A telecommunications operator that builds its own spacecraft needs a geostationary communications satellite with solar panels, to relay telephone and television traffic between two regions. It must listen to the whole visible Earth and send two regional beams. One is built each year, with the stand that carries it through integration. It rides on a shared launcher, makes its own way from transfer orbit to station, and then works in vacuum, full sunlight and deep cold without repair.

Anything that unfolds must be exercised on the stand, under gravity. No single short may take down the supply, and any pyrotechnics need separate arm and fire commands. The maker has a general prototype shop, and buys from foundries, moulders, forges, printers, platers, electronics assemblers and makers of flight units.

| Need | Target or limit |
| --- | --- |
| Traffic | two channels, 6 GHz up, 4 GHz down, 13 W each |
| Supply outside eclipses | 190 W mean at 27 V |
| Angular momentum about the orbit's normal | at least 20 N m s |
| Velocity change into station (set by the orbit) | 1,480 m/s |
| Launch acceleration along the axis | 12 g |
| Mass on the stand, tanks empty | at most 350 kg |
| In the launcher, above the joint | 2.2 m diameter, 1.7 m high |
| Inside the launcher's adapter, below the joint | 0.9 m deep, 664 mm bore |
| In the hall, with everything open | within an 8 m circle |
| Launcher joint | 732 mm clamp band, 15 degree lips |
| Trolley under the stand | twelve M8 screws on a 792 mm circle |
| Shop-made parts and tooling, without flight units | 300,000 euros a satellite |

---

**What the launch and the hall ask**

Three cases size most of the structure. At launch everything weighs twelve times as much. In the hall the open panels hang under gravity, which they never feel in orbit. At apogee 400 N on about 280 kg gives only 0.15 g.

I estimate 463 kg at launch. At 12 g that is 463 × 118 = 55 kN through the launcher joint.

**Choosing the layout**

| Choice | Taken | Alternative, and why it loses |
| --- | --- | --- |
| Attitude | Body held still by a momentum wheel | A spinning drum 2.2 m across needs only 0.86 m of height for 190 W at 100 W/m², but its horn and reflectors must sit on a despun joint with radio paths through it. |
| Array | Three fixed wings, cells on both faces | Two tracking wings need far fewer cells, but also drives and slip rings. I accept 48 cell modules, 11.5 kg, to have no power joint that keeps turning. |
| Apogee propellant | Two tanks stacked on the axis | Tanks round the axis fill the equipment bays and shift the centre of mass if they drain unevenly. |
| Decks | 20 mm honeycomb sandwich, 0.8 mm skins | A solid plate of equal stiffness is 12 mm thick and weighs 58 kg a deck, against 10 kg. |

The body is a hexagon 1,560 mm across its blanketed faces. A 660 mm thrust tube stands in the middle, with six webs running to corner posts. The tube's 3 mm wall would see 55,000 / (π × 657 × 3) = 9 MPa even under the whole launch load.

**Folding twelve panels round six faces**

Each wing has three panels in a row and a flap under the first. The inner panel folds 120 degrees onto one face and the middle panel 60 degrees onto the next. Tip and flap fold 180 degrees on top of them. Folded, the outermost eyes reach about 955 mm from the axis; open, 3,546 mm.

A panel weighs about 3.5 kg: frame 1.1, skins 1.3, cells 1.0, core 0.1. A folded pair at 12 g pulls 7 × 118 = 830 N. I don't want that in the hinges, so a steel cone in each inner and middle panel sits in a 15 degree groove on the body. The flanks push it out with 830 × tan 15° = 222 N, and a cord drawn to 300 N has to hold it in. One turn presses each face with 2 × 300 × sin 30° = 300 N, which cone, pads and hinges share. If less than 222 N reaches the cone, the cord needs more turns; that must be worked out, then tested. Pyrotechnic cutters release the cord.

**Opening slowly, and staying open**

| Axis | Needs | Has |
| --- | --- | --- |
| Each fold | about 0.09 N m to lift the latch, plus pin friction and cable twist | two springs of 79 N mm/rad, still wound 100 degrees when open: 0.28 N m |
| Flap on the stand | 3.5 × 9.81 × 0.305 = 10.5 N m of braking, plus 0.5 N m against the springs | viscous damper, 15 N m at most |
| Wheel | 20 N m s | 27 N m s at 3,000 rpm |

At 6 N m s the damper lets a panel meet its stop at 0.28 / 6 = 0.047 rad/s, under 3 degrees a second. Root, middle and tip pins stand vertical on the stand, so gravity doesn't drive those folds. An open wing puts about 150 N m on its root; over hinges 410 mm apart that is 370 N each. At a friction of 0.1, which damp air can give the dry-coated 6 mm pins, that costs 2 × 370 × 0.1 × 0.003 = 0.22 N m. With the latch's 0.09 it exceeds the springs' 0.28, so the root may stall on the stand: it needs stronger springs, or a line that bears part of the wing.

**The wheel**

The steel rim, 290 mm outside, 246 mm inside and 35 mm high, weighs 4.8 kg. Its inertia is 0.5 × 4.8 × (0.145² + 0.123²) = 0.087 kg m², which gives 27 N m s. The motor's 0.09 N m brings it to speed in about 300 s without a reducer. Two 7004 bearings sit back to back. A spacer ground 0.01 mm short sets their preload to about 150 N. At 12 g the 6.3 kg rotor loads them with about 740 N. The sealed, evacuated housing lets the wheel run on the ground.

**Tanks and engine on the axis**

Each tank holds 81 l, and together they take 184 kg. At an exhaust speed near 3,000 m/s that gives 1,480 m/s up to a launch mass of 184 / (1 − e^(−1480/3000)) = 472 kg.

The outer heads are deep and the inner ones shallower, so that both tanks fit; 5 mm remains between them. At 22.5 bar proof pressure the inner crown sees 2.25 × 420 / (2 × 3) = 158 MPa. The knuckle, not the crown, sets the limit: I estimate that with a 2.5 mm wall it gives way at 24.7 bar, only a tenth over proof pressure, and a burst can kill. So the inner heads have 3 mm walls, at a cost of about 2 kg. They are good for at least 24.7 × 3 / 2.5 = 29.6 bar where spinning leaves the full 3 mm, which must be measured.

The oxidiser tank and the engine's cone hang on the same twelve M5 screws. A loop in the feed pipe takes up the tank's swelling.

**Antennas and heat**

The 6 GHz horn has a 201 mm mouth: 70 × 50 / 201 = 17 degrees, the width of the Earth from station. Two offset reflectors, 600 × 380 and 880 × 270 mm, send the regional beams. Peelable shims trim their aim.

Amplifiers hang on side walls behind mirror radiators. A tube and its supply turn 45 − 13 = 32 W into heat. The tube's 0.107 m² mirror alone radiates about 39 W at 300 K in shade. Sunlight puts up to 0.107 × 1,361 × 0.8 × 0.1 = 12 W into it even when new, so cooling in full sun isn't shown: I have to work out the tube's temperature, and enlarge the mirror if it runs too hot.

**Materials and processes for one satellite a year**

The cost limit rules out hard tooling wherever a flat blank or a simple former will do. It also favours repeated pieces: one short hinge leaf serves flaps, tips and the body side of the roots.

| Pieces | Material | Process and what it asks |
| --- | --- | --- |
| Walls, webs, tower legs, feed stands | aluminium 5052 | laser and brake; bend radius equal to thickness |
| Deck and panel skins, panel frames | aluminium 6061 | laser; skins bonded to bought honeycomb |
| Drum, pedestal wall, thrust tube | aluminium 5052 | rolled; seam closed over its rings, then welded |
| Corner posts, mast, pylons | aluminium 6061 | sawn stock |
| Hinge leaves, launch seats | aluminium 7075 | milled |
| Pins, cones, wheel axle | stainless 303 | turned |
| Latches | spring steel 301 | laser cut flat |
| Tank heads, engine cone | titanium grade 2 | spun; rounded corners |
| Wheel cover, receiving horn | aluminium 5052 | spun |
| Reflectors | aluminium 5052 | stretched between paraboloid tools, trimmed |
| Feed horns | aluminium A356 | investment cast; oval mouth |
| Sensor and feed hoods, radome, feed caps | PA12 | powder printed |
| Outer blankets | PET film | knife cut; the side blankets' hems are set hot |

**Bought units, wires and pipes**

Engine, thrusters, small tanks, valves, sensors, radio units, batteries, cells, motor, bearings and dampers are bought. I make the wheel driver and the fuse board; eight fused outputs keep a short in any load off the bus. Ahead of those fuses a single short would take down the whole supply, so everything live from the regulator's output to the fuses is insulated twice. The cable runs in a second sleeve, and its plugs are potted, with an empty contact between plus and return. The board's bus track has no return copper under it, and is coated and then potted as far as the fuses. Potting, coating and tracks aren't in the model yet.

Wing leads run along the hinge lines, where folding only twists them. Inside, the harness circles the thrust tube through grommets in the webs. Pipes go in as short lengths and are welded in place.

**Building it, and getting back in**

1. Weld the stand and bolt it together.
2. Join the lower deck, the thrust tube with the fuel tank, the webs and the posts.
3. Hang the oxidiser tank, then the engine, from below.
4. Fit the wheel, floor units and thrusters.
5. Close with the antenna deck and tower, then the six walls.
6. Clamp the satellite to the drum and hang the panels from the root outward.

Walls unscrew singly, and their blankets hold by hook-and-loop tape. The drum and pedestal keep the lowest flap eyes 257 mm above the stand's underside.

**Check against the brief**

| Target | Verdict |
| --- | --- |
| Two channels, 13 W each | Units fitted; beam shapes to be tested on a range |
| 190 W at 27 V | To be tested: estimated mean 203 W, a thin margin. A 7% loss to radiation would miss the target, so the sum needs the cells' ageing, and perhaps more cells |
| 20 N m s | Met: 27 |
| 1,480 m/s | To be tested: estimated 1,520 at 463 kg; weighing decides |
| 12 g | To be tested on a shaker |
| 350 kg on the stand | To be weighed: I estimate about 323 kg, only 8% under the limit and above the 282 kg first budgeted |
| Folded 2.2 × 1.7 m | Met: 1.91 × 1.50 m |
| Inside the adapter, 0.9 m deep, 664 mm bore | Engine and cone: met, 0.81 m, 652 mm. Thrusters, gas jets and arming plug: missed; they hang up to 98 mm below the joint outside the adapter, where the brief gives no room. Question to the buyer before release: does the launcher leave that space free? |
| 8 m circle | Met: 7.1 m |
| Unfolding on the stand | Open: the root may stall before it latches, and must be changed, then tested; dampers brake the flaps, and the other folds turn level |
| Launcher joint, trolley | Met: 732 mm, 15 degrees; twelve M8 on 792 mm |
| Single short; arm and fire | Short: not shown; loads are fused and the bus is insulated twice, but the regulator's maker has yet to confirm that no short inside it, or in one wing's leads, stops the rest. Arm and fire: met, by separate relays |
| 300,000 euros | Not costed; flat blanks, spinning and shared pieces serve it, but hours, tooling and quotes have to be added up before release |
| No repair in vacuum, sun and cold | Not shown: the batteries give about 400 of 720 Wh twice a day; their cycle life and the units' temperatures are still to be worked out |

Weak spots:

- The batteries carry housekeeping through eclipses, but not the transponders.
- With the wings folded the principal axis tilts an estimated 3.8 degrees, which is left to spin balancing; the weights for it aren't sized or in the model yet.
- PET film ages faster in sunlight than polyimide, so its life needs a test; if it fails, the blankets must be polyimide.

design.py (build123d, millimetres) builds the pieces and their assembly, and ends with product, the parts list, where each made piece names the folder of its shop programs. Its other words: bodies: what moves as one, the first standing still; joins: how the copies of a body hold; joints: a tree, each at 0 in the pose drawn; stops: copies that meet at the end of a range; springs: their two ends; cables: drawn only; order: each copy with the way it comes from, and how far; show: about six seconds of the product at work; bends: pressed aside as the other moves; yearly: how many are made in a year; spec: the ratings, loads, sizes and flows of such a product; drives: what moves each axis. Part 1 of 4:

FILE: design.py
import math
from collections import defaultdict
from itertools import count

from build123d import *


# Threads: pitch and clearance hole
PITCH = {3: 0.5, 4: 0.7, 5: 0.8, 6: 1, 8: 1.25, 12: 1.75, 20: 2.5}
CLEAR = {3: 3.4, 4: 4.5, 5: 5.5, 6: 6.6, 8: 9, 12: 12.5, 20: 20.5}
SUNK_HEAD, LEAD_IN = 11.2, 0.5  # ISO 10642 M5
STUD, DECK_STUD, WALL_STUD = 12, 32, 14  # hollow M12 bulkhead studs of the small units
VENT = 4.5  # lets the air out of horn and feeds in the ascent, far below cut-off
SHELL_GAP = 0.15  # a side: a rolled shell is sprung to its rings with its seam still open, and the seam is welded last

# Stand
PEDESTAL_R, PEDESTAL_WALL, PEDESTAL_H, PEDESTAL_TOP, STAND_BORE = 430, 4, 185, 5, 275
PEDESTAL_FOOT_BORE, PEDESTAL_FOOT_T, TROLLEY_BOLTS = 380, 12, (396, 12, 15)  # M8, for the arm of the trolley
RISER_R, RISER_H = 380, 15
TABLE_R, TABLE_H = 403, 20
TABLE_Z = PEDESTAL_H + PEDESTAL_TOP + RISER_H
DRUM_R, DRUM_WALL, DRUM_Z, DRUM_SEAM = 335, 3, TABLE_Z + TABLE_H, 216
COLLAR_T, COLLAR_H = 8, 110
COLLAR_R = DRUM_R + SHELL_GAP + COLLAR_T
STRAP_W, STRAP_T = 14, 3
UMBILICAL_TURN, UMBILICAL_Z = 35, 745
TABLE_BOLTS = (300, 8, 0)  # bolt circles: radius, count, first angle

# Structure: all of it lies under the blankets
FACES = range(0, 360, 60)
CORNERS = range(30, 390, 60)
FLOOR_Z, ROOF_Z = 925, 1435
MID_Z, BAY_H = (FLOOR_Z + ROOF_Z) / 2, ROOF_Z - FLOOR_Z
DECK_A, DECK_T, DECK_SKIN = 772, 20, 0.8
BELLY_Z, DECK_Z = FLOOR_Z - DECK_T, ROOF_Z + DECK_T
LOWER_BORE, UPPER_BORE = 306, 230
RING_R, RING_T, SEPARATION_T = 366, 8, 20
SEPARATION_Z = BELLY_Z - SEPARATION_T
DRUM_H = SEPARATION_Z - RING_T - DRUM_Z
RING_BOLTS = (350, 12, 10)
# Clamp-band joint of 732 mm with 15 degree lips. The launcher's adapter has the same lip as the drum, bolt cutters on its band,
# and springs that push on the ring's face. Hoist rings take the place of three of the screws on top of the corner posts
V_ROOT, V_TIP, V_ANGLE = 358, 4, 15
BAND_R, BAND_H, BAND_JOINTS, BAND_SCREW_R, BAND_GAP, BAND_LUG = 372, 18, (70, 190, 310), 380, 16, 10
SHEAR_PINS, SHEAR_PIN, SHEAR_PIN_HOLE = [(347, -85), (347, 85)], (6, 16), 6.2
TUBE_R, TUBE_WALL = 330, 3
TUBE_PORTS, TUBE_PORT_D = [(60, 1400), (180, 1400), (180, 1180), (300, 1400), (120, 1180)], 14
HAND_HOLES, HAND_HOLE_Z, HAND_HOLE = (15, 105), 1076, (130, 76)  # to the unions between the tanks
POST_BACK, POST_NOSE, POST_W = 863, 890, 50
POST_BOLTS = (875, 6, 30)
SHEET, LIP, LIP_PLAY = 1.5, 24, 0.05
WEB_OFFSET, WEB_LIP = 12, 20
WEB_RIVETS, WEB_SCREWS, RIVET_HOLE = (-165, 0, 165), (-120, 120), 4.1
WALL_A, WALL_HALF, WALL_SCREW = 774, 438, 428
LIP_SCREW_A, LIP_SCREWS, CLINCH_HOLE, CLINCH_H = 761, (-260, 0, 260), 5.4, 3
WALL_CORE, WALL_LINER = (756, 476, 15), 0.5  # with these the equipment walls are sandwiches, and ring above 100 Hz
WEB_WAYS, WEB_WAY = (-94, 96), (34, 156, 8)
FITTING_Y = 205  # root hinges and snubbers, above and below the middle
SNUBBER_L, SNUBBER_W, SNUBBER_H, SNUBBER_SHIFT, SNUBBER_BORE = 48, 18, 19, 16, 8
PAD, PAD_X = (8, 12, 5.5), (409.5, 394)  # under the bare 12 mm rims of the folded panels, which squeeze them 0.7 mm
WING_PLUG_AT = (-400, FITTING_Y)
LANES_R, LANES_Z, RISER_LANE = (352, 361, 370), [*range(1020, 1160, 11), *range(1210, 1350, 11)], 398

# Blankets and radiators: middle across the face, middle above mid height, width, height
BODY_A, FILM, HEM_R, HEM = 780, 0.5, 10, 12
TAPE_L, TAPE_W, TAPE_T = 250, 25, 4
WALL_TAPES, BELLY_TAPES = [(0, -215), (0, 215)], [(a, 700, 0) for a in (60, 120, 240, 300)]
TOP_TAPES = [(a, 735, -120) for a in (0, 60, 120, 180, 300)] + [(240, 735, -270)]
QUILT_A, QUILT_T, QUILT_MARGIN = 750, 1.2, 3  # behind each outer film
COVER_A, TOP_Z = 768, DECK_Z + TAPE_T + FILM
TOP_BORE, LINE_NOTCH = 200, 36  # round the fuel tank and its lines, under the tower's skirt
TUBE_MIRROR, SUPPLY_MIRROR, RECEIVER_MIRROR = (135, -25, 370, 290), (-206, 160, 135, 135), (-12, -25, 296, 206)
MIRROR_T, MIRROR_TILE = 3, 42
SENSOR_PORTS = [(-328, 122, 90), (-245, 120, 26)]
FOIL_TAB = (-20, 254, 56, 28)
SEAM_TAB, SEAM_TAB_X, SEAM_TABS = (20, 18), 438, (-105, -35, 35, 105)
MIRROR_PATCH = (122, 22, 20, 60)

# Wings
WINGS = (30, 150, 270)
PANEL_L, PANEL_H, PANEL_T, PANEL_RAIL, PANEL_SKIN = 815, 580, 10, 15, 0.5
WING_Z, ROOT_X = 910, 905
STRINGS, STRING_W, FIELD_H, FIELD_NOTCH, FIELD_GAP, CELL_T = 18, 21.5, 560, 20, 17, 0.5
CELL_LEAD = 1
HINGE_OFFSET, SHORT_REACH, LONG_REACH = 14, 15, 41
INNER_X = ROOT_X + LONG_REACH
MIDDLE_AXIS = INNER_X + PANEL_L + LONG_REACH
TIP_AXIS = MIDDLE_AXIS + LONG_REACH + PANEL_L + SHORT_REACH
FLAP_AXIS = WING_Z - SHORT_REACH
ROOT_FOLD, MIDDLE_FOLD, FULL_FOLD = 120, 60, 180
ROOT_HINGES = (MID_Z - FITTING_Y - WING_Z, MID_Z + FITTING_Y - WING_Z)  # along the panel's edge
MIDDLE_HINGES, TIP_HINGES, FLAP_HINGES = (25, 490), (25, 445), (70, PANEL_L - 70)
EYE_X, EYE_SCREWS, EYE_D, EYE_RISE = 755, 24, 34, 26
EYES = {"inner": [("top", EYE_X)], "middle": [("top", EYE_X)], "tip": [("out", 70), ("out", 445)], "flap": [("low", EYE_X)]}
BUMPER, BUMPERS = (5, 17.5), {"inner": [(6.5, 560), (PANEL_L - 6.5, 560)], "middle": [(6.5, 70), (6.5, 445)]}  # seat flap and tip when folded

# Launch locks, one on each face: a cone in the outer rim of the folded panel sits in the groove of a seat on the corner post, so that the
# hinges don't carry the wing. The flanks run in dry molybdenum disulphide and let go by themselves
LOCK_AT, SEAT_AT = (PANEL_L - 6.5, MIDDLE_HINGES[1]), (WALL_SCREW, FITTING_Y)  # on the panel, between the hinge's screws, and on the wall
LOCK_D, LOCK_NECK, LOCK_H, LOCK_FLANK, LOCK_BORE, LOCK_SHANK, LOCK_PLAY = 10, 4.7, 6, 15, 8, (7.96, 10), 0.2
VEE_Y, VEE_W, VEE_DEPTH, VEE_FILLET = WING_Z + LOCK_AT[1] - MID_Z - SEAT_AT[1], LOCK_D + 0.1, 7, 2
SEAT_RELIEF, PEG_X, PEG_D, PEG_H = 5.5, -30, 8, 2  # the seat reaches over the blanket, and its peg in the wall keeps it from turning

# Hinges
LEAF_HALF, LEAF_SCREWS, LEAF_FOOT, LEAF_WAIST = 23, 14, 4, 14
LUG_R, LUG_T, LUG_PLAY, LUG_BACK, LUG_FILLET = 6, 4, 0.1, 7, 3.5
LEAF_FACE, LEAF_BACK = HINGE_OFFSET - PANEL_T / 2, HINGE_OFFSET + PANEL_T / 2
LUGS = (-LEAF_HALF, LEAF_HALF - 2 * LUG_T - LUG_PLAY)
PIN_BORE, PIN_D, PIN_GROOVE, COUNTERBORE = 6, 5.93, 5, 7.5
TOOTH_X, TOOTH_LAND, TOOTH_H, TOOTH_W, TOOTH_RAMP = 5, 1.5, 1.2, 12, 30
LATCH_T, LATCH_W, LATCH_SCREW, LATCH_STEP, LATCH_PRELOAD, LATCH_PLAY = 0.6, 22, 28, 2, 0.2, 0.3  # bears a rebound of 2 kN
SHORT_LATCH_T, SHORT_LATCH_W, SHORT_LATCH_SCREW, LATCH_BAR = 0.5, 44, 11, 6  # bears 1 kN
LATCH_SCREWS = {LONG_REACH: (LATCH_SCREW, 4), SHORT_REACH: (SHORT_LATCH_SCREW, 3)}
WIRE, COIL_R, COILS, COIL_PITCH, SPRING_LEG, LEG_DROP, PRELOAD = 1.6, 7.8, 16, 1.7, 14, 1.6, 100  # 1,040 MPa when stowed at 280 degrees
ARBOR = (12, 6.2, 29.6)
# One viscous damper of 6 N m s on each fold: a panel meets its stop at 3 degrees a second, and on the stand a flap that is let go
# sinks in some three seconds. Where the screws of its case and of its fork lie along the panels' edges
DAMPER_R, DAMPER_L, DAMPER_ARM, DAMPER_SHAFT, DAMPER_FLATS, DAMPER_SPAN, FORK_T = 10, 32, 12, 10, 6, 32, 10
DAMPERS = {fold: (case, case + way * DAMPER_SPAN) for fold, case, way in (("root", 101, 1), ("middle", 61, 1), ("tip", 93, -1), ("flap", 138, -1))}
DAMPER_SPACER = (10, CLEAR[4], LONG_REACH - SHORT_REACH)

# Apogee stage: oxidiser below and fuel above, in two tanks of 81 l that share no wall and no gas line and take 184 kg together.
# The oxidiser tank hangs under the separation ring, on the engine cone's screws. Feed pressure 15 bar, proof 22.5 bar
TANK_R, OUTER_HEAD, INNER_HEAD = 300, (340, 200, 2), (420, 130, 3)  # crown radius, knuckle radius, wall
GIRTH_R, GIRTH_BORE, GIRTH_T = 323, 294, 4
GIRTHS_Z = (SEPARATION_Z - GIRTH_T, 1266)
TANK_RING_BORE, TANK_BOLTS, TANK_LINES = 306, (315, 12, 15), (315, 2, 0)  # the fuel line and the engine's valve leads
PORT_SEAT, PORT_H, PORT_DIP, SIDE_PORT_R, UNION_H, FEED_PIPE_D = 20, 12, 4, 200, 18, 6
ENGINE_Z, ENGINE_BORE, ENGINE_BOLTS, CONE_R, CONE_SKIRT = 500, 72, (55, 4, 45), 326, 90
CONE_H = GIRTHS_Z[0] - ENGINE_Z - SHEET
CONE = [(ENGINE_BORE / 2, 0), (80, 0), (LOWER_BORE, CONE_H - CONE_SKIRT), (LOWER_BORE, CONE_H), (CONE_R, CONE_H)]
CONE_WINDOWS, CONE_WINDOW_D, LINE_HOLE = (150, 4, 0), 120, 8  # hand holes to the engine's unions, and ways for the lines
INSULATOR_R, INSULATOR_T, HEAT_SHIELD_R, HEAT_SHIELD_T = 66, 4, 160, 0.5
ENGINE_SEAT, ENGINE_INLETS, ENGINE_INLET_H = ENGINE_Z - INSULATOR_T - HEAT_SHIELD_T, [(0, 0), (25, 0), (-12, -22)], 37  # oxidiser, fuel, valve leads
THRUSTER_STUD, THRUSTER_PORTS, THRUSTER_STUB, THRUSTER_PIN = 20, (5, 3, 0), 18, (18, 4)
THRUSTER_KNEE, THRUSTER_CANT = 48, 59  # the six under the belly aim through the centre of mass
SPHERE_R, GAS_SPHERE_R, SPHERE_Z, SPHERE_BOLTS = 115, 124, 140, (35, 3, 0)

# Momentum wheel, along its own axis from the mounting face
WHEEL_X, WHEEL_Y, BRACKET_W, BRACKET_T, BRACKET_LIP = 590, -55, 344, 2, 24
BRACKET_BOLTS = [(WHEEL_X + x, WHEEL_Y - 17) for x in (-120, 120)]
BASE_R, BASE_T, BASE_FLOOR, BASE_THREAD, BASE_RECESS = 170, 15, 5, 10, (45, 134)
SEAL_R, SEAL_W, SEAL_DEPTH, FEEDTHROUGH_AT, PUMP_VALVE_AT = 156, 2.8, 1.5, (0, 90), (0, -90)
BASE_BOLTS, COVER_BOLTS, AXLE_BOLTS = (144, 4, 45), (164, 16, 0), (24, 4, 0)
RETAINER_BOLTS, HUB_BOLTS, RIM_BOLTS = (32, 3, 30), (49, 6, 0), (132, 6, 0)
BEARING_BORE, BEARING_D, BEARING_W, BEARING_Z, SPACER_L = 20, 42, 12, 46, 16  # 7004, a matched pair back to back, on a ground h5 seat in an H7 bore
BEARING_PRELOAD = 0.01  # the inner spacer is ground so much shorter, and the cap closes the gap: about 150 N
BEARING_TOP = BEARING_Z + 2 * BEARING_W + SPACER_L
MOTOR_Z, MOTOR_H, STATOR_BORE, STATOR_D, ROTOR_D = 26, 12, 30, 76, 88
HUB_R, HUB_BARREL, SPOKE_Z, SPOKE_T, SPOKE_R = 56, 27, 52, 3, 140
RIM_R, RIM_BORE, RIM_H = 145, 123, 35
PILOT_PLAY = 0.01  # a side, at both ground pilots of the spoke disc
TRIM_HOLES, TRIM_DEPTH, TRIM_SCREW = (134, 12, 15), 14, (6, 10)  # the rotor is balanced to G2.5 by set screws of up to 200 g mm each
COVER_T, COVER_H = 2, 108  # bears 1 bar from outside
COVER = [(0, 0), (55, 0), (148, 30), (148, COVER_H), (BASE_R, COVER_H)]

# Board cases
CASE_L, CASE_W, CASE_H, CASE_WALL, CASE_FLOOR, CASE_BOLTS = 180, 110, 33, 3, 4, (166, 96)
BOARD_L, BOARD_W, BOARD_T, BOARD_Z, BOARD_BOLTS = 140, 80, 1.6, 12, (130, 60)
PLUG_ROW, BOSS_R, CASE_THREADS = 30, 3.5, {3: 8, 5: 12}
DRIVER_PLUGS = (-45, -20, 10, 40)  # supply, windings, Hall sensors, commands
PHASE_X, FET_ROWS, FET_TAB = {"U": -44, "V": -24, "W": -4}, (2, -27), (2.54, 16.66)  # TO-220: the tab's hole from pin 1
FUSE_PLUGS = (-51, *range(-37, 55, 13))  # the bus, then eight loads

# Bought units: length, width, height, sockets
BATTERY, REGULATOR, ATTITUDE, TELEMETRY = (190, 130, 210, 2), (250, 90, 150, 6), (300, 150, 150, 10), (260, 150, 130, 5)
FIRING, GAS_VALVE = (280, 90, 80, 10), (120, 60, 50, 3)
AMPLIFIER, SUPPLY, RECEIVER, HORIZON = (410, 120, 65, 3), (170, 100, 65, 2), (332, 150, 55, 3), (160, 116, 55, 1)
UNIT_EDGE, SOCKET_H, SOCKET_PITCH = 8, 8, 26
HORIZON_AT = (-302, 122)
SIDES = {0: "Plain", 60: "Receiver", 120: "Amplifier", 180: "Plain", 240: "Sensor", 300: "Amplifier"}
# what hangs on each kind of wall: unit, size, middle, turn, mirror
WALL_UNITS = {"Plain": [], "Receiver": [("Receiver", RECEIVER, RECEIVER_MIRROR[:2], 0, "Receiver mirror")],
              "Sensor": [("Receiver", RECEIVER, RECEIVER_MIRROR[:2], 0, "Receiver mirror"), ("Horizon sensor", HORIZON, HORIZON_AT, 180, None)],
              "Amplifier": [("Tube amplifier", AMPLIFIER, TUBE_MIRROR[:2], 0, "Tube mirror"), ("Tube supply", SUPPLY, SUPPLY_MIRROR[:2], 180, "Supply mirror")]}
# on the lower deck: face, distance from the axis, offset across the face. They put the fuelled satellite's centre of mass on the engine's axis
FLOOR_UNITS = [("Battery", BATTERY, (0, 670, -195)), ("Battery", BATTERY, (180, 670, -195)), ("Bus regulator", REGULATOR, (180, 525, -100)),
               ("Attitude unit", ATTITUDE, (120, 560, 0)), ("Telemetry unit", TELEMETRY, (300, 560, 0)), ("Firing unit", FIRING, (120, 690, -165)),
               ("Gas valve", GAS_VALVE, (120, 690, 220)), ("Gas valve", GAS_VALVE, (300, 690, 220))]
DRIVER_AT, FUSES_AT = (0, 670, 205), (180, 670, 205)
PROPELLANT_TANKS, GAS_TANKS = [(a, 570, 135) for a in (60, 240)], [(a, 570, -135) for a in (60, 240)]
# The thrusters at 0 and 180 degrees push west and east, the pairs either side of y north and south
THRUSTERS, GAS_JETS = [(a, 440, 0) for a in FACES], [(a, 690, -335) for a in (0, 60, 120, 180)]
HEATERS, BELLY_SOCKET_AT, ARMING_PLUG_AT = [(a, 570, 0) for a in (60, 240)], (240, 425, 110), (240, 725, -200)
BELLY_STUDS, BELLY_SOCKET_H, UMBILICAL_PLUG_H = [*GAS_JETS, BELLY_SOCKET_AT, ARMING_PLUG_AT], 14, 30

# Tower. Blanket rows: height, then radius and angle from the leg for the ridge, the shoulder and the crease
LEGS = (70, 190, 310)
LEG_FOOT_R, LEG_HEAD_R, LEG_W, LEG_T, PLATE = 336, 73, 36, 4, 2  # under the blanket
MAST_R, MAST_WALL, MAST_Z, MAST_H = 65, 10, 1950, 176
MAST_FEET, HORN_BOLTS, GUIDE_BOLTS = (60, 3, LEGS[0]), (60, 6, 40), (28, 4, 45)
HORN_FLANGE_R, HORN_FLANGE_T, GUIDE_6GHZ = 74, 6, 36
HORN_Z, HORN_H, HORN_R = MAST_Z + MAST_H + HORN_FLANGE_T + SHEET, 163, 160
SHROUD = [(55, 0), (67, 0), (141, HORN_H), (HORN_R, HORN_H)]
# Inside mast and shroud one smooth cone runs from the guide to a mouth of 200 mm: 0.3 wavelength of phase error, a 17 degree beam
FLARE, THROAT_L, THROAT_NECK, HORN_LAP = 16.5, 125, 12, 18
THROAT_Z, FLARE_SLOPE, FLARE_H = HORN_Z - SHEET - THROAT_L, math.tan(math.radians(FLARE)), HORN_LAP + HORN_H + 2 * SHEET
FLARE_R = GUIDE_6GHZ / 2 + FLARE_SLOPE * (THROAT_L - HORN_LAP - THROAT_NECK)
HORN = [(FLARE_R, 0), (FLARE_R + FLARE_SLOPE * FLARE_H, FLARE_H), (HORN_R, FLARE_H)]
POLARISER_R, POLARISER_L = 35, 150
THROAT_VENTS, THROAT_VENT_Z, HORN_VENTS, FEED_VENT_Z = range(0, 360, 90), 30, (120, 4, 0), 19
RADOME_EDGE, RADOME_H, RADOME_WALL = 10, 86, 2
CLOTH, CLOTH_INSET = 1, 1.1
TOWER_SKIRT = [(TOP_Z, (400, 3), (373, 8), (290, 15)), (1520, (368, 4), (338, 9), (256, 17)), (1680, (272, 5), (246, 12), (182, 24))]
TOWER_HOOD = [TOWER_SKIRT[-1], (1830, (180, 7), (157, 18), (108, 52)), (1950, (106, 10), (95, 27), (80, 52)), (2005, (68, 10), (68, 30), (68, 50))]

# Transmitting antennas. Each reflector is an offset part of the paraboloid that has its axis along +z, at the Earth, and its
# focus at the feed's phase centre; each feed aims at the middle of its reflector, past the tower.
# Middle of the reflector, focus, roll of the rim, its half axes
WEST, EAST = ((-230, 520, 1925), (-555, -5, 1655), 54, (300, 190)), ((310, -70, 1757), (-172, -600, 1625), 42, (440, 135))
ANTENNAS = {"West": WEST, "East": EAST}
DISH_FLAT, DISH_DEPTH, DISH_HUB_R, DISH_HUB_T, DISH_BOLTS = 1.2, 150, 35, 12, (22, 4, 45)
DISH_SHIM = (6, 2.15, 2)  # peeled on the antenna range to trim each beam by up to 4 degrees
PYLON_TUBE, PYLON_WALL, PYLON_W, PYLON_TAB, PYLON_TOE = (30, 60), 3, 70, 90, 88  # behind the reflectors
PYLON_HEAD_T, PYLON_FOOT_T, PYLON_FOOT_R, PYLON_BOLTS, PYLON_TOE_TURN = 6, 8, 39, (28, 40, 64), 105
PYLON_HEAD_Z = -DISH_HUB_T - DISH_SHIM[2] - PYLON_HEAD_T
FEED_L, FEED_MOUTH, FEED_WALL, CAP_L, GUIDE_4GHZ = 170, (112, 68), 2.5, 115, 54
FEED_FLANGE_R, FEED_FLANGE_T, FEED_BOLTS, PHASE_CENTRE, FEED_ROLL = 42, 12, (35, 4, 80), 85, -35
STAND_W, STAND_T, STAND_TAB, FOOT_L, FOOT_BOLTS = 88, 4, 50, 52, (40, 22)  # under the hoods

# Sensors and fittings on the upper deck: x, y, azimuth
EARTH_SENSOR, INFRARED_SENSOR, FINE_SENSOR = (-385, -360, 240), (-724, -400, 205), (-436, -556, 240)
EARTH_BOLTS, INFRARED_BOLTS = (40, 4, 45), [(-140, -22), (-140, 22)]
EARTH_BARREL, INFRARED_H, INFRARED_L, FINE_H = 34, 157, 58, 96
BAFFLE_Z, BAFFLE_R, BAFFLE_H, BAFFLE_T, BAFFLE_BOLTS = 1572, 106, 100, 1, (30, 3, 0)
BAFFLE = [(20, 0), (50, 0), (BAFFLE_R - 6, 70), (BAFFLE_R - 6, BAFFLE_H), (BAFFLE_R + 2, BAFFLE_H)]
SUN_SENSORS, CORNER_THRUSTER, TARGET_AT = [(320, -600), (378, -540)], (730, -380), (484, -495)
VHF_BASE, VHF_LEAN, VHF_BALL = (248, -640, 165), 38, (112, 42)
SHIELD_AT, SHIELD_L, SHIELD_H, SHIELD_BOLTS = (300, 720, 262), 240, 104, (-80, 80)

# Foil hoods, in rows along each: station, half width, half height, shift of the middle, and on the feeds the lean to the side.
# Each is bonded to the bolted unit that it covers, by a rib or a collar inside
FOIL, FOLDS, RIB_T, BOND = 2, 18, 6, 0.1
CRINKLE = (0, 6, -3, 4, -5, 2, 7, -2, 5, -4, 1)
INFRARED_HOOD = [(-205, 62, 190, -70), (-175, 90, 222, -62), (-135, 108, 232, -55), (-90, 120, 226, -50), (-45, 124, 206, -48), (0, 120, 178, -48)]
WEST_HOOD_TAIL, EAST_HOOD_TAIL = (-116, 58, 176, -95, 0), (-90, 58, 176, -95, 0)
FEED_HOOD = [(-55, 84, 212, -100, 0.2), (-22, 98, 230, -105, 0.35), (8, 100, 238, -110, 0.4), (36, 94, 238, -115, 0.4), (62, 90, 232, -115, 0.37)]
EARTH_HOOD = [(0, 116, 88, 0), (60, 122, 92, 0), (120, 118, 88, 0), (180, 126, 94, 0), (240, 120, 90, 0), (290, 100, 78, 0), (330, 58, 50, 0)]
FINE_HOOD = [(-140, 38, 130, 0), (-108, 56, 176, 0), (-65, 62, 196, 0), (-20, 58, 184, 0), (15, 52, 170, 0), (42, 42, 140, 0)]

ON = (Align.CENTER, Align.CENTER, Align.MIN)
UNDER = (Align.CENTER, Align.CENTER, Align.MAX)
FLIP = Rot(180, 0, 0)


# Places and patterns
def polar(radius, angle):
    return radius * math.cos(math.radians(angle)), radius * math.sin(math.radians(angle))


def circle_of(radius, number, first):
    return [polar(radius, first + 360 * k / number) for k in range(number)]


def grid_of(length, width, x=0, y=0):
    return [(x + i * length / 2, y + j * width / 2) for i in (-1, 1) for j in (-1, 1)]


def unit_bolts(size, x=0, y=0):
    return grid_of(size[0] - 2 * UNIT_EDGE, size[1] - 2 * UNIT_EDGE, x, y)


def spot(place, *point):
    return (place * Pos(*point)).position


def plan(place, points):
    return [tuple(spot(place, *p))[:2] for p in points]


def bay(face, out, across, z=FLOOR_Z):
    """On a deck: x along the face, y toward the axis."""
    return Rot(0, 0, face) * Pos(out, across, z) * Rot(0, 0, 90)


def on_wall(face, out=WALL_A):
    """On a side of the body: x along it, y up, z outward."""
    return bay(face, out, 0, MID_Z) * Rot(90, 0, 0)


def on_belly(at):
    """Under the lower deck: x away from the axis, z downward."""
    return bay(*at, BELLY_Z) * Rot(0, 0, -90) * FLIP


def on_deck(x, y, azimuth=0, z=DECK_Z):
    return Pos(x, y, z) * Rot(0, 0, azimuth)


def radial(azimuth, radius, z):
    return Rot(0, 0, azimuth) * Pos(radius, 0, z) * Rot(0, 90, 0)


def toward(way):
    """Turns z along this way, with x downhill."""
    return Rot(0, 0, azimuth_of(way)) * Rot(0, way.get_angle(Vector(0, 0, 1)), 0)


def azimuth_of(way):
    return math.degrees(math.atan2(way.Y, way.X))


def feed_ray(antenna):
    return Vector(antenna[0]) - Vector(antenna[1])


def feed_rise(antenna):
    return 90 - feed_ray(antenna).get_angle(Vector(0, 0, 1))


def dish_tilt(antenna):
    return 45 + feed_rise(antenna) / 2


def dish_axis(antenna):
    """On the reflector's flat seat: z halves the angle between the feed and the Earth."""
    return Pos(antenna[0]) * toward(Vector(0, 0, 1) - feed_ray(antenna).normalized()) * Pos(0, 0, DISH_FLAT - SHEET)


def pylon_knee(antenna):
    return spot(dish_axis(antenna), PYLON_TAB, 0, PYLON_HEAD_Z)


def feed_axis(antenna):
    """At the horn's flange: z along the beam, x downward."""
    return Pos(antenna[1]) * toward(feed_ray(antenna)) * Pos(0, 0, -PHASE_CENTRE)


def stand_knee(antenna):
    return spot(feed_axis(antenna), STAND_TAB, 0, 0)


def foot_of(point, antenna):
    return on_deck(point.X, point.Y, azimuth_of(feed_ray(antenna)))


def pylon_base(antenna):
    return foot_of(pylon_knee(antenna), antenna) * Pos(PYLON_TUBE[0] / 2, 0)


FEET = [Pos(pylon_base(a).position) * Rot(0, 0, PYLON_TOE_TURN) for a in (WEST, EAST)] + [foot_of(stand_knee(a), a) for a in (WEST, EAST)]
FOOT_HOLES = [(-FOOT_BOLTS[0], side * FOOT_BOLTS[1]) for side in (-1, 1)]
SHIELD_HOLES = [(x, 17) for x in SHIELD_BOLTS]
COAX_HOLE = (-62, 0)
DECK_STUDS = [*SUN_SENSORS, VHF_BASE[:2], FINE_SENSOR[:2]]


# Features that many pieces share
def holes(points, d):
    """Round holes in the open sketch."""
    if points:
        with Locations(*points):
            Circle(d / 2, mode=Mode.SUBTRACT)


def tap(places, d, depth):
    """Blind threads, with the tap drill's run-out below them."""
    with Locations(*places):
        Cylinder(d / 2, depth, align=UNDER, mode=Mode.SUBTRACT)
        Cylinder((d - PITCH[d]) / 2, depth + 2 * PITCH[d], align=UNDER, mode=Mode.SUBTRACT)


def facing(points, z=0, down=False):
    return [Pos(x, y, z) * (FLIP if down else Location()) for x, y in points]


def turn(*outline):
    """Revolves an outline of (radius, height) about z."""
    with BuildSketch(Plane.XZ) as section:
        Polygon(*outline, align=None)
    revolve(section.sketch, Axis.Z)


def flange(start, end, length, angle, t, radius=None):
    """Bends a flange from the edge of a sheet that lies on XY, to the left of start-end; a positive angle folds up."""
    radius, edge = radius or t, Vector(end) - Vector(start)
    way, side = edge.normalized(), math.copysign(1, angle)
    centre = Vector(0, t / 2 + side * (radius + t / 2))
    rim = lambda r, a: centre + Vector(polar(r, a - 90 * side))
    leg = Vector(polar(length, angle))
    with BuildSketch(Plane(start, x_dir=(way.Y, -way.X, 0), z_dir=-way)) as section:
        with BuildLine():
            for r in (radius, radius + t):
                ThreePointArc(rim(r, 0), rim(r, angle / 2), rim(r, angle))
            Line(rim(radius, 0), rim(radius + t, 0))
            Polyline(rim(radius, angle), rim(radius, angle) + leg, rim(radius + t, angle) + leg, rim(radius + t, angle))
        make_face()
    extrude(section.sketch, edge.length, dir=way)


def setback(radius, angle):
    return radius * math.tan(math.radians(angle / 2))


def stud(length):
    Cylinder(STUD / 2, length, align=UNDER)


def flat_ring(outer, inner, t, *patterns):
    with BuildPart() as ring:
        with BuildSketch():
            Circle(outer)
            holes([(0, 0)] if inner else [], 2 * inner)
            for pattern, d in patterns:
                holes(circle_of(*pattern), d)
        extrude(amount=t)
    return ring.part


def rolled_shell(outer, t, height, ports=()):
    """A rolled cylinder with its seam on +x; ports are (azimuth, height, diameter)."""
    with BuildPart() as shell:
        with BuildSketch():
            Circle(outer)
            Circle(outer - t, mode=Mode.SUBTRACT)
        extrude(amount=height)
        for azimuth, z, d in ports:
            with Locations(radial(azimuth, outer, z)):
                Cylinder(d / 2, 4 * t, mode=Mode.SUBTRACT)
    return shell.part


def mandrel(corners, t):
    """The inside of a spun piece, its corners rounded to three thicknesses."""
    with BuildLine() as line:
        FilletPolyline(*corners, radius=3 * t)
    return line.wire()


def spun_shell(corners, t, *patterns):
    inside = mandrel(corners, t)
    with BuildPart() as shell:
        with BuildSketch(Plane.XZ):
            add(Face(inside.offset_2d(t, side=Side.RIGHT)))
        revolve(axis=Axis.Z)
        for pattern, d in patterns:
            with Locations(*circle_of(*pattern)):
                Hole(d / 2)
    return shell.part


def bush(outer, inner, length, edge=0.3):
    with BuildPart() as ring:
        Cylinder(outer / 2, length, align=ON)
        chamfer(ring.edges().filter_by(GeomType.CIRCLE), edge)
        Hole(inner / 2)
    return ring.part


# The stand
def make_pedestal_wall():
    return rolled_shell(PEDESTAL_R, PEDESTAL_WALL, PEDESTAL_H)


def make_pedestal_foot():
    return flat_ring(PEDESTAL_R - PEDESTAL_WALL - SHELL_GAP, PEDESTAL_FOOT_BORE, PEDESTAL_FOOT_T, (TROLLEY_BOLTS, 8))


def make_pedestal_top():
    return flat_ring(PEDESTAL_R, STAND_BORE, PEDESTAL_TOP, (TABLE_BOLTS, 14))


def make_riser_ring():
    return flat_ring(RISER_R, STAND_BORE, RISER_H, (TABLE_BOLTS, 8))


def make_table_plate():
    return flat_ring(TABLE_R, STAND_BORE, TABLE_H, (TABLE_BOLTS, CLEAR[8]))


def make_drum_foot():
    return flat_ring(DRUM_R - DRUM_WALL - SHELL_GAP, STAND_BORE, RING_T, (TABLE_BOLTS, CLEAR[8]))


DRUM_HOLES = [(UMBILICAL_TURN, UMBILICAL_Z - DRUM_Z, CLEAR[STUD])]


def make_drum():
    return rolled_shell(DRUM_R, DRUM_WALL, DRUM_H, DRUM_HOLES)


def make_drum_collar():
    return rolled_shell(COLLAR_R, COLLAR_T, COLLAR_H)


def make_seam_strap(length=DRUM_H - COLLAR_H - 10):
    with BuildPart() as strap:
        Box(length, STRAP_W, STRAP_T, align=ON)
    return strap.part


def make_collar_strap():
    return make_seam_strap(COLLAR_H - 10)


def lip_height(radius):
    return V_TIP + (RING_R - radius) * math.tan(math.radians(V_ANGLE))


def lipped_ring(bore, t, pin_hole):
    """One side of the clamp-band joint, with its parting face on XY."""
    with BuildPart() as ring:
        turn((bore, 0), (RING_R, 0), (RING_R, V_TIP), (V_ROOT, lip_height(V_ROOT)), (V_ROOT, t), (bore, t))
        with Locations(*[polar(*pin) for pin in SHEAR_PINS]):
            Hole(pin_hole / 2)
    return ring.part


def make_drum_flange():
    return lipped_ring(DRUM_R - DRUM_WALL, RING_T, SHEAR_PIN[0])


def band_lug(side):
    """At the inner face of a lug, with z into it."""
    return Rot(0, 0, 60 * side) * Pos(BAND_SCREW_R, -side * BAND_GAP / 2) * Rot(90 * side, 0, 0)


def make_clamp_band():
    half = [(RING_R + 1.5, lip_height(RING_R + 1.5)), (V_ROOT + 1.5, lip_height(V_ROOT + 1.5)), (V_ROOT + 1.5, BAND_H / 2), (BAND_R, BAND_H / 2)]
    with BuildPart() as band:
        with BuildSketch(Plane.XZ.rotated((0, 0, -59))):
            Polygon(*[(r, -z) for r, z in half], *reversed(half), align=None)
        revolve(axis=Axis.Z, revolution_arc=118)
        for side, d in ((-1, CLEAR[6]), (1, 6)):
            with BuildSketch(Plane(band_lug(side))):
                Rectangle(20, BAND_H - 2)
                holes([(0, 0)], d)
            extrude(amount=BAND_LUG)
    return band.part


# The structure
def make_separation_ring():
    with BuildPart() as ring:
        add(lipped_ring(LOWER_BORE, SEPARATION_T, SHEAR_PIN_HOLE))
        with Locations(*[polar(*pin) for pin in SHEAR_PINS]):
            Cone(SHEAR_PIN_HOLE / 2 + 1, SHEAR_PIN_HOLE / 2, 1, align=ON, mode=Mode.SUBTRACT)
        with Locations(*facing(circle_of(*RING_BOLTS), down=True)):
            CounterSinkHole(CLEAR[5] / 2, SUNK_HEAD / 2, counter_sink_angle=90)
        tap(facing(circle_of(*TANK_BOLTS), down=True), 5, 12)
        with Locations(*circle_of(*TANK_LINES)):
            Hole(LINE_HOLE / 2)
    return ring.part


def lower_deck_bolts():
    points = [p for _, size, at in FLOOR_UNITS for p in plan(bay(*at), unit_bolts(size))]
    points += [p for at in (DRIVER_AT, FUSES_AT) for p in plan(bay(*at), grid_of(*CASE_BOLTS))]
    return points + [p for at in PROPELLANT_TANKS + GAS_TANKS for p in plan(bay(*at), circle_of(*SPHERE_BOLTS))]


def upper_deck_bolts():
    points = [p for foot in FEET[:2] for p in plan(foot, grid_of(*PYLON_BOLTS))] + [p for foot in FEET[2:] for p in plan(foot, FOOT_HOLES)]
    points += plan(bay(*SHIELD_AT), SHIELD_HOLES) + [TARGET_AT]
    return points + plan(on_deck(*EARTH_SENSOR), circle_of(*EARTH_BOLTS)) + plan(on_deck(*INFRARED_SENSOR), INFRARED_BOLTS)


def sensor_leads():
    return [EARTH_SENSOR[:2], plan(on_deck(*INFRARED_SENSOR), [(-122, 22)])[0]]


def deck_ways():
    return sensor_leads() + [plan(foot, [COAX_HOLE])[0] for foot in FEET[2:]]


def belly_spots(units, x=0):
    return [plan(on_belly(at), [(x, 0)])[0] for at in units]


def lip_screws(faces=FACES):
    return [plan(bay(face, LIP_SCREW_A, x), [(0, 0)])[0] for face in faces for x in LIP_SCREWS]


def line_notches(bore):
    return [polar(bore, a) for a, z in TUBE_PORTS if z > GIRTHS_Z[1]]


def deck_layer(t, bore, lines, bolts, studs, thrusters, pins=()):
    with BuildPart() as layer:
        with BuildSketch():
            RegularPolygon(DECK_A, 6, major_radius=False, rotation=30)
            Circle(bore, mode=Mode.SUBTRACT)
            holes(circle_of(*RING_BOLTS) + BRACKET_BOLTS + bolts, CLEAR[5])
            holes(circle_of(*POST_BOLTS), CLEAR[6])
            holes(studs, CLEAR[STUD])
            holes(thrusters, CLEAR[THRUSTER_STUD])
            holes(pins, THRUSTER_PIN[1] + 0.2)
            holes(*lines)
            holes(lip_screws(), CLEAR[4])
        extrude(amount=t)
    return layer.part


def make_lower_skin(t=DECK_SKIN):
    return deck_layer(t, LOWER_BORE, (circle_of(*TANK_LINES), LINE_HOLE), lower_deck_bolts(), belly_spots(BELLY_STUDS),
                      belly_spots(THRUSTERS), belly_spots(THRUSTERS, THRUSTER_PIN[0]))


def make_lower_core():
    return make_lower_skin(DECK_T - 2 * DECK_SKIN)


def make_upper_skin(t=DECK_SKIN):
    return deck_layer(t, UPPER_BORE, (line_notches(UPPER_BORE), LINE_NOTCH), upper_deck_bolts(), DECK_STUDS + deck_ways(), [CORNER_THRUSTER])


def make_upper_core():
    return make_upper_skin(DECK_T - 2 * DECK_SKIN)


TUBE_HOLES = [(a, BAY_H / 2 + y, RIVET_HOLE) for a in CORNERS for y in WEB_RIVETS] + [(a, z - FLOOR_Z, TUBE_PORT_D) for a, z in TUBE_PORTS]


def make_thrust_tube():
    with BuildPart() as tube:
        add(rolled_shell(TUBE_R, TUBE_WALL, BAY_H, TUBE_HOLES))
        with BuildSketch(*[Plane(radial(a, TUBE_R, HAND_HOLE_Z - FLOOR_Z)) for a in HAND_HOLES]):
            SlotOverall(*HAND_HOLE)
        extrude(amount=4 * TUBE_WALL, both=True, mode=Mode.SUBTRACT)
    return tube.part


def make_tube_ring():
    return flat_ring(RING_R, TUBE_R + SHELL_GAP, RING_T, (RING_BOLTS, 5))


def make_tank_ring():
    return flat_ring(TUBE_R - TUBE_WALL - SHELL_GAP, TANK_RING_BORE, RING_T, (TANK_BOLTS, 5))


def make_web():
    inner, outer, half = TUBE_R + 2 * SHEET, POST_BACK - 2 * SHEET, BAY_H / 2 - 2 * SHEET
    with BuildPart() as web:
        with BuildSketch():
            Polygon((inner, 25 - half), (RING_R + 15, -half), (outer, -half), (outer, half), (RING_R + 15, half), (inner, half - 25), align=None)
            holes(grid_of(220, 230, 630), 150)
            with Locations(*[(LANES_R[1], y) for y in WEB_WAYS]):  # ways for the harness
                RectangleRounded(*WEB_WAY, mode=Mode.SUBTRACT)
        extrude(amount=SHEET)
        flange((RING_R + 20, -half), (outer - 8, -half), WEB_LIP, 90, SHEET)
        flange((outer - 8, half), (RING_R + 20, half), WEB_LIP, 90, SHEET)
        flange((outer, 30 - half), (outer, half - 30), WEB_LIP, 90, SHEET)
        flange((inner, half - 30), (inner, 30 - half), WEB_LIP, 90, SHEET)
        for x, heights, d in ((TUBE_R, WEB_RIVETS, RIVET_HOLE), (POST_BACK, WEB_SCREWS, CLEAR[4])):
            with Locations(*[Pos(x, y, WEB_OFFSET) * Rot(0, 90, 0) for y in heights]):
                Cylinder(d / 2, 4 * SHEET, mode=Mode.SUBTRACT)
    return web.part


WALL_SCREWS = [(side * WALL_SCREW, y) for side in (-1, 1) for y in (-FITTING_Y, 0, FITTING_Y)]


def post_section():
    apex, slope = WALL_A / math.cos(math.radians(30)), math.tan(math.radians(30))
    half = [(POST_NOSE, (apex - POST_NOSE) / slope), (apex - slope * POST_W / 2, POST_W / 2), (POST_BACK, POST_W / 2)]
    return [(x - POST_BOLTS[0], y) for x, y in half + [(x, -y) for x, y in reversed(half)]]


def make_corner_post():
    home = Pos(-POST_BOLTS[0], 0, -MID_Z)
    with BuildPart() as post:
        with BuildSketch():
            Polygon(*post_section(), align=None)
        extrude(amount=BAY_H / 2, both=True)
        tap([Pos(0, 0, BAY_H / 2), Pos(0, 0, -BAY_H / 2) * FLIP], 6, 17)
        tap([home * on_wall(math.copysign(30, -x)) * Pos(x, y) for x, y in WALL_SCREWS], 4, 10)
        tap([home * radial(0, POST_NOSE, WING_Z + z + side * LEAF_SCREWS) for z in ROOT_HINGES for side in (-1, 1)], 4, 10)
        tap([home * radial(0, POST_NOSE, WING_Z + DAMPERS["root"][0])], 4, 10)
        tap([home * radial(0, POST_BACK, MID_Z + y) * FLIP for y in WEB_SCREWS], 4, 10)
    return post.part


def side_wall(bolts=(), ports=()):
    half = BAY_H / 2 - LIP_PLAY - 2 * SHEET
    with BuildPart() as wall:
        with BuildSketch():
            Rectangle(2 * WALL_HALF, 2 * half)
            holes(WALL_SCREWS + list(bolts), CLEAR[4])
            holes([WING_PLUG_AT], CLEAR[STUD])
            holes([(SEAT_AT[0] + PEG_X, SEAT_AT[1])], PEG_D + LOCK_PLAY)
            for x, y, d in ports:
                holes([(x, y)], d + 1)
        extrude(amount=SHEET)
        flange((55 - WALL_HALF, -half), (WALL_HALF - 55, -half), LIP - 2 * SHEET, -90, SHEET)
        flange((WALL_HALF - 55, half), (55 - WALL_HALF, half), LIP - 2 * SHEET, -90, SHEET)
        with Locations(*[Pos(x, y, LIP_SCREW_A - WALL_A) * Rot(90, 0, 0) for x in LIP_SCREWS for y in (-BAY_H / 2, BAY_H / 2)]):
            Cylinder(CLINCH_HOLE / 2, 4 * SHEET, mode=Mode.SUBTRACT)
    return wall.part


def make_plain_wall():
    return side_wall()


def make_amplifier_wall():
    return side_wall(unit_bolts(AMPLIFIER, *TUBE_MIRROR[:2]) + unit_bolts(SUPPLY, *SUPPLY_MIRROR[:2]))


def make_receiver_wall():
    return side_wall(unit_bolts(RECEIVER, *RECEIVER_MIRROR[:2]))


def make_sensor_wall():
    return side_wall(unit_bolts(RECEIVER, *RECEIVER_MIRROR[:2]) + unit_bolts(HORIZON, *HORIZON_AT), SENSOR_PORTS)


def wall_layer(kind, t):
    """Core or inner skin of an equipment wall, with a window round each unit."""
    with BuildPart() as layer:
        with BuildSketch():
            RectangleRounded(*WALL_CORE[:2], 10)
            for _, size, middle, _, _ in WALL_UNITS[kind]:
                with Locations(middle):
                    RectangleRounded(size[0] + 2, size[1] + 2, 4, mode=Mode.SUBTRACT)
        extrude(amount=t)
    return layer.part


def make_amplifier_liner():
    return wall_layer("Amplifier", WALL_LINER)


def make_receiver_liner():
    return wall_layer("Receiver", WALL_LINER)


def make_sensor_liner():
    return wall_layer("Sensor", WALL_LINER)


def make_snubber():
    with BuildPart() as snubber:
        with BuildSketch():
            with Locations((-SNUBBER_SHIFT, 0)):
                RectangleRounded(SNUBBER_L, SNUBBER_W, 5)
        extrude(amount=SNUBBER_H)
        with Locations((0, 0, SNUBBER_H)):
            CounterBoreHole(CLEAR[4] / 2, SNUBBER_BORE / 2, SNUBBER_H / 2)
    return snubber.part


def vee_half_width(depth):
    return VEE_W / 2 - depth * math.tan(math.radians(LOCK_FLANK))


def make_launch_seat():
    with BuildPart() as seat:
        with BuildSketch():
            with Locations((-SNUBBER_SHIFT, VEE_Y / 2)):
                RectangleRounded(SNUBBER_L, SNUBBER_W + VEE_Y, 5)
        extrude(amount=SNUBBER_H)
        with BuildSketch(Plane.YZ) as cuts:
            Polygon(*[(VEE_Y + side * vee_half_width(depth), SNUBBER_H - depth) for side, depth in ((-1, 0), (-1, VEE_DEPTH), (1, VEE_DEPTH), (1, 0))], align=None)
            fillet(cuts.vertices().group_by(Axis.Y)[0], VEE_FILLET)
            with Locations((SNUBBER_W / 2, 0)):
                Rectangle(VEE_Y, SEAT_RELIEF, align=Align.MIN)
        extrude(amount=SNUBBER_L, both=True, mode=Mode.SUBTRACT)
        with Locations((0, 0, SNUBBER_H)):
            CounterBoreHole(CLEAR[4] / 2, SNUBBER_BORE / 2, SNUBBER_H / 2)
        with Locations((PEG_X, 0)):
            Cylinder(PEG_D / 2, PEG_H, align=UNDER)
        chamfer(seat.edges().sort_by(Axis.Z)[0], LEAD_IN)
    return seat.part


def side_blanket(windows=(), ports=()):
    half, slope = BAY_H / 2 + DECK_T + TAPE_T - FILM - HEM_R, math.tan(math.radians(30))
    wide = (BODY_A - FILM) * slope - 0.2
    with BuildPart() as blanket:
        with BuildSketch():
            Rectangle(2 * wide, 2 * half)
            with GridLocations(2 * wide, 2 * FITTING_Y, 2, 2):  # notches for hinges and snubbers
                Rectangle(52, 2 * LEAF_HALF + 12, mode=Mode.SUBTRACT)
                Rectangle(128, SNUBBER_W + 3, mode=Mode.SUBTRACT)
            with Locations(*[(side * wide, WING_Z + DAMPERS["root"][0] - MID_Z) for side in (-1, 1)]):
                Rectangle(30, DAMPER_ARM + 4, mode=Mode.SUBTRACT)
            for x, y, width, height in windows:
                with Locations((x, y)):
                    RectangleRounded(width, height, 3, mode=Mode.SUBTRACT)
            for x, y, d in ports:
                holes([(x, y)], d + 2)
        extrude(amount=FILM)
        flange((-wide, -half), (wide, -half), HEM, -90, FILM, HEM_R)
        flange((wide, half), (-wide, half), HEM, -90, FILM, HEM_R)
        for side in (-1, 1):
            split(bisect_by=Plane((side * wide, 0, -0.01), z_dir=(-side, 0, slope)))
    return blanket.part


def make_plain_blanket():
    return side_blanket()


def make_amplifier_blanket():
    return side_blanket([TUBE_MIRROR, SUPPLY_MIRROR])


def make_receiver_blanket():
    return side_blanket([RECEIVER_MIRROR])


def make_sensor_blanket():
    return side_blanket([RECEIVER_MIRROR], SENSOR_PORTS)


def make_top_blanket():
    level = Pos(0, 0, -DECK_Z)
    openings = [(foot * Pos(-35, 0), 76, STAND_W + 6) for foot in FEET[2:]] + [(foot * Pos(25, 0), PYLON_TOE + PYLON_FOOT_R + 6, 2 * PYLON_FOOT_R + 6) for foot in FEET[:2]]
    openings += [(on_deck(*polar(RING_BOLTS[0] - 10, a), a), 56, LEG_W + 6) for a in LEGS]
    openings += [(on_deck(*EARTH_SENSOR), 116, 116), (on_deck(*INFRARED_SENSOR) * Pos(-138, 0), 66, 86), (on_deck(*FINE_SENSOR), 60, 66),
                 (bay(*SHIELD_AT, DECK_Z) * Pos(0, 14), SHIELD_L + 4, 32)]
    with BuildPart() as blanket:
        with BuildSketch():
            RegularPolygon(COVER_A, 6, major_radius=False, rotation=30)
            Circle(TOP_BORE, mode=Mode.SUBTRACT)
            holes(line_notches(TOP_BORE), LINE_NOTCH)
            for place, length, width in openings:
                with Locations(level * place):
                    RectangleRounded(length, width, 3, mode=Mode.SUBTRACT)
            holes([*SUN_SENSORS, CORNER_THRUSTER, VHF_BASE[:2]], 54)
            holes([TARGET_AT], 26)
            holes(lip_screws(), 10)
            holes(circle_of(*RING_BOLTS) + circle_of(*POST_BOLTS) + BRACKET_BOLTS, 12)
        extrude(amount=FILM)
    return blanket.part


def make_belly_blanket():
    with BuildPart() as blanket:
        with BuildSketch():
            RegularPolygon(COVER_A, 6, major_radius=False, rotation=30)
            Circle(RING_R + 2, mode=Mode.SUBTRACT)
            holes(belly_spots(BELLY_STUDS + THRUSTERS), 54)
            holes(lip_screws(), 10)
        extrude(amount=FILM)
    return blanket.part


def quilt(outline, tapes):
    """The layers that lie behind a blanket's flat face, with an opening at each tape."""
    with BuildPart() as layers:
        with BuildSketch():
            add(outline)
            with Locations(*tapes):
                Rectangle(TAPE_L + 2 * QUILT_MARGIN, TAPE_W + 2 * QUILT_MARGIN, mode=Mode.SUBTRACT)
        extrude(amount=QUILT_T, dir=(0, 0, 1))
    return layers.part


def side_quilt(windows=(), ports=()):
    with BuildSketch() as outline:
        Rectangle(2 * WALL_HALF, BAY_H + DECK_T)
        with GridLocations(2 * WALL_HALF, 2 * FITTING_Y, 2, 2):
            Rectangle(110, SNUBBER_W + 2 * QUILT_MARGIN, mode=Mode.SUBTRACT)
        for x, y, width, height in windows:
            with Locations((x, y)):
                Rectangle(width + 2 * QUILT_MARGIN, height + 2 * QUILT_MARGIN, mode=Mode.SUBTRACT)
        for x, y, d in ports:
            holes([(x, y)], d + 2 * QUILT_MARGIN)
    return quilt(outline.sketch, WALL_TAPES)


def deck_quilt(blanket, tapes):
    with BuildSketch() as outline:
        add(blanket.faces().sort_by(Axis.Z)[0])
        RegularPolygon(QUILT_A, 6, major_radius=False, rotation=30, mode=Mode.INTERSECT)
    return quilt(outline.sketch, [bay(*at, 0) for at in tapes])


def make_foil_tab(size=FOIL_TAB[2:]):
    with BuildPart() as tab:
        with BuildSketch():
            RectangleRounded(*size, 4)
        extrude(amount=FILM)
    return tab.part


def make_seam_tab():
    return make_foil_tab(SEAM_TAB)


def make_mirror_patch():
    return make_foil_tab(MIRROR_PATCH[2:])


def make_blanket_tape():
    with BuildPart() as tape:
        Box(TAPE_L, TAPE_W, TAPE_T, align=ON)
    return tape.part


def mirror_field(field):
    width, height = field[2:]
    across, up = round(width / MIRROR_TILE), round(height / MIRROR_TILE)
    with BuildPart() as tiles:
        Box(width + 4, height + 4, MIRROR_T, align=ON)
        with BuildSketch(Plane.XY.offset(MIRROR_T)):
            with GridLocations(width / across, 0, across - 1, 1):
                Rectangle(1, height)
            with GridLocations(0, height / up, 1, up - 1):
                Rectangle(width, 1)
        extrude(amount=-0.3, mode=Mode.SUBTRACT)
    return tiles.part


# The wings
def on_edge(edge, along):
    """On the edge of a panel's frame: z out of the edge, x along it."""
    x, y, angle = {"in": (0, along, 270), "out": (PANEL_L, along, 90), "top": (along, PANEL_H, 180), "low": (along, 0, 0)}[edge]
    return Pos(x, y, PANEL_T / 2) * Rot(0, 0, angle) * Rot(90, 0, 0)


def panel_frame(hinges, eyes, dampers, locks=()):
    with BuildPart() as frame:
        with BuildSketch():
            RectangleRounded(PANEL_L, PANEL_H, 2, align=Align.MIN)
            with Locations((PANEL_L / 2, PANEL_H / 2)):
                RectangleRounded(PANEL_L - 2 * PANEL_RAIL, PANEL_H - 2 * PANEL_RAIL, 30, mode=Mode.SUBTRACT)
            holes(locks, LOCK_BORE)
        extrude(amount=PANEL_T)
        seats = [(on_edge(edge, s), LEAF_SCREWS) for edge, stations in hinges.items() for s in stations]
        seats += [(on_edge(*eye), EYE_SCREWS) for eye in eyes]
        tap([seat * Pos(side * spread, 0) for seat, spread in seats for side in (-1, 1)], 4, 10)
        tap([on_edge(*seat) for seat in dampers.items()], 4, 12)
    return frame.part


def make_inner_frame():
    return panel_frame({"in": ROOT_HINGES, "out": MIDDLE_HINGES, "low": FLAP_HINGES}, EYES["inner"],
                       {"in": DAMPERS["root"][1], "out": DAMPERS["middle"][0], "low": DAMPERS["flap"][0]}, [LOCK_AT])


def make_middle_frame():
    return panel_frame({"in": MIDDLE_HINGES, "out": TIP_HINGES}, EYES["middle"], {"in": DAMPERS["middle"][1], "out": DAMPERS["tip"][0]}, [LOCK_AT])


def make_tip_frame():
    return panel_frame({"in": TIP_HINGES}, EYES["tip"], {"in": DAMPERS["tip"][1]})


def make_flap_frame():
    return panel_frame({"top": FLAP_HINGES}, EYES["flap"], {"top": DAMPERS["flap"][1]})

def make_panel_skin(locks=()):
    with BuildPart() as skin:
        with BuildSketch():
            RectangleRounded(PANEL_L - 1, PANEL_H - 1, 2)
            holes([(x - PANEL_L / 2, y - PANEL_H / 2) for x, y in locks], LOCK_BORE + LOCK_PLAY)
        extrude(amount=PANEL_SKIN)
    return skin.part


def make_pierced_skin():
    return make_panel_skin([LOCK_AT])


LOCK_TIP, LOCK_TIP_R = LOCK_NECK + LOCK_H, LOCK_D / 2 - (LOCK_H - LEAD_IN) * math.tan(math.radians(LOCK_FLANK))
LOCK_STEM = [(LOCK_SHANK[0] / 2 - LEAD_IN, -LOCK_SHANK[1]), (LOCK_SHANK[0] / 2, LEAD_IN - LOCK_SHANK[1]), (LOCK_SHANK[0] / 2, 0), (LOCK_D / 2, 0)]
LOCK_NOSE = [(LOCK_D / 2, LOCK_NECK), (LOCK_TIP_R, LOCK_TIP - LEAD_IN), (LOCK_TIP_R - LEAD_IN, LOCK_TIP)]


def make_launch_cone():
    with BuildPart() as cone:
        turn((0, -LOCK_SHANK[1]), *LOCK_STEM, *LOCK_NOSE, (0, LOCK_TIP))
    return cone.part


def make_panel_core():
    with BuildPart() as core:
        with BuildSketch():
            RectangleRounded(PANEL_L - 2 * PANEL_RAIL - 1, PANEL_H - 2 * PANEL_RAIL - 1, 30)
        extrude(amount=PANEL_T)
    return core.part


def make_cell_field():
    """Eighteen strings of cells; every third pair stops short for its bus bar."""
    with BuildPart() as field:
        with BuildSketch():
            Rectangle(STRINGS * STRING_W, FIELD_H)
            with Locations((-2 * STRING_W, FIELD_H / 2), (2 * STRING_W, -FIELD_H / 2)):
                with GridLocations(6 * STRING_W, 0, 3, 1):
                    Rectangle(2 * STRING_W, 2 * FIELD_NOTCH, mode=Mode.SUBTRACT)
        extrude(amount=CELL_T)
        with Locations((0, 0, 0), (0, 0, CELL_T)):
            with GridLocations(2 * STRING_W, 0, STRINGS // 2 - 1, 1):
                Box(1.2, FIELD_H - 2 * FIELD_NOTCH - 4, 0.2, mode=Mode.SUBTRACT)
    return field.part


def lug_outline(fold):
    """A knuckle on its leaf, with the heel that the other leaf meets when folded."""
    def tangent(point, side):
        return polar(LUG_R, math.degrees(math.atan2(point[1], point[0]) + side * math.acos(LUG_R / math.hypot(*point))))

    heel = [tuple(Vector(polar(LEAF_FACE, fold - 90)) + Vector(polar(s, fold)))[:2] for s in (3, LUG_BACK)]
    chin, back = (0, -LUG_R - 1), (-LUG_BACK, -LEAF_FACE)
    with BuildSketch() as lug:
        with BuildLine():
            Polyline(back, (-SHORT_REACH, -LEAF_FACE), (-SHORT_REACH, -LEAF_BACK), (0, -LEAF_BACK), chin)
            Line(*heel)
            for start, end, wraps in ((chin, heel[0], fold > 90), (heel[1], back, fold < 150)):
                if wraps:
                    Line(start, tangent(start, 1))
                    RadiusArc(tangent(start, 1), tangent(end, -1), -LUG_R)
                    Line(tangent(end, -1), end)
                else:
                    Line(start, end)
        make_face()
        fillet([lug.vertices().sort_by_distance((*corner, 0))[0] for corner in (chin, back)], LUG_FILLET)
    return lug.sketch


def hinge_leaf(reach, fold):
    """The pin lies along z, the panel's edge at x = -reach. Two leaves butt at x = 0 when the hinge is open."""
    lug, ramp = lug_outline(fold), TOOTH_H / math.tan(math.radians(TOOTH_RAMP))
    with BuildPart() as leaf:
        with BuildSketch(Plane.XZ.offset(LEAF_FACE)):
            Rectangle(reach, 2 * LEAF_HALF, align=(Align.MAX, Align.CENTER))
            if reach > SHORT_REACH:
                with Locations(*[((LEAF_FOOT - reach - SHORT_REACH) / 2, side * (LEAF_WAIST / 2 + LEAF_HALF)) for side in (-1, 1)]):
                    RectangleRounded(reach - SHORT_REACH - LEAF_FOOT, 2 * LEAF_HALF, LUG_FILLET, mode=Mode.SUBTRACT)
        extrude(amount=PANEL_T)
        for z in LUGS:
            extrude(Pos(0, 0, z) * lug, LUG_T, dir=(0, 0, 1))
        with BuildSketch(Plane((-TOOTH_X, -LEAF_BACK, 0))):  # the latch's tooth, and the step that it presses on
            Polygon((-LATCH_STEP, 0), (-LATCH_STEP, -LATCH_PRELOAD), (0, -LATCH_PRELOAD), (0, -TOOTH_H), (TOOTH_LAND, -TOOTH_H), (TOOTH_LAND + ramp, 0), align=None)
        extrude(amount=TOOTH_W / 2, both=True)
        Hole(PIN_BORE / 2)
        with Locations(*[Pos(0, -HINGE_OFFSET, side * LEAF_SCREWS) * Rot(0, 90, 0) for side in (-1, 1)]):
            Cylinder(CLEAR[4] / 2, reach, align=UNDER, mode=Mode.SUBTRACT)
            Cylinder(COUNTERBORE / 2, reach - LEAF_FOOT, align=UNDER, mode=Mode.SUBTRACT)
        x, d = LATCH_SCREWS[reach]
        with Locations(Pos(-x, -HINGE_OFFSET) * Rot(90, 0, 0)):
            Cylinder(d / 2, PANEL_T, mode=Mode.SUBTRACT)
    return leaf.part


def make_short_leaf():
    return hinge_leaf(SHORT_REACH, FULL_FOLD)


def make_root_leaf():
    return hinge_leaf(LONG_REACH, ROOT_FOLD)


def make_middle_leaf():
    return hinge_leaf(LONG_REACH, MIDDLE_FOLD)


PIN_HEAD, GROOVE_Z, GROOVE_W, PIN_END = (9, 2), -LEAF_HALF - 0.2, 0.8, -LEAF_HALF - 3.5  # groove for DIN 6799 5
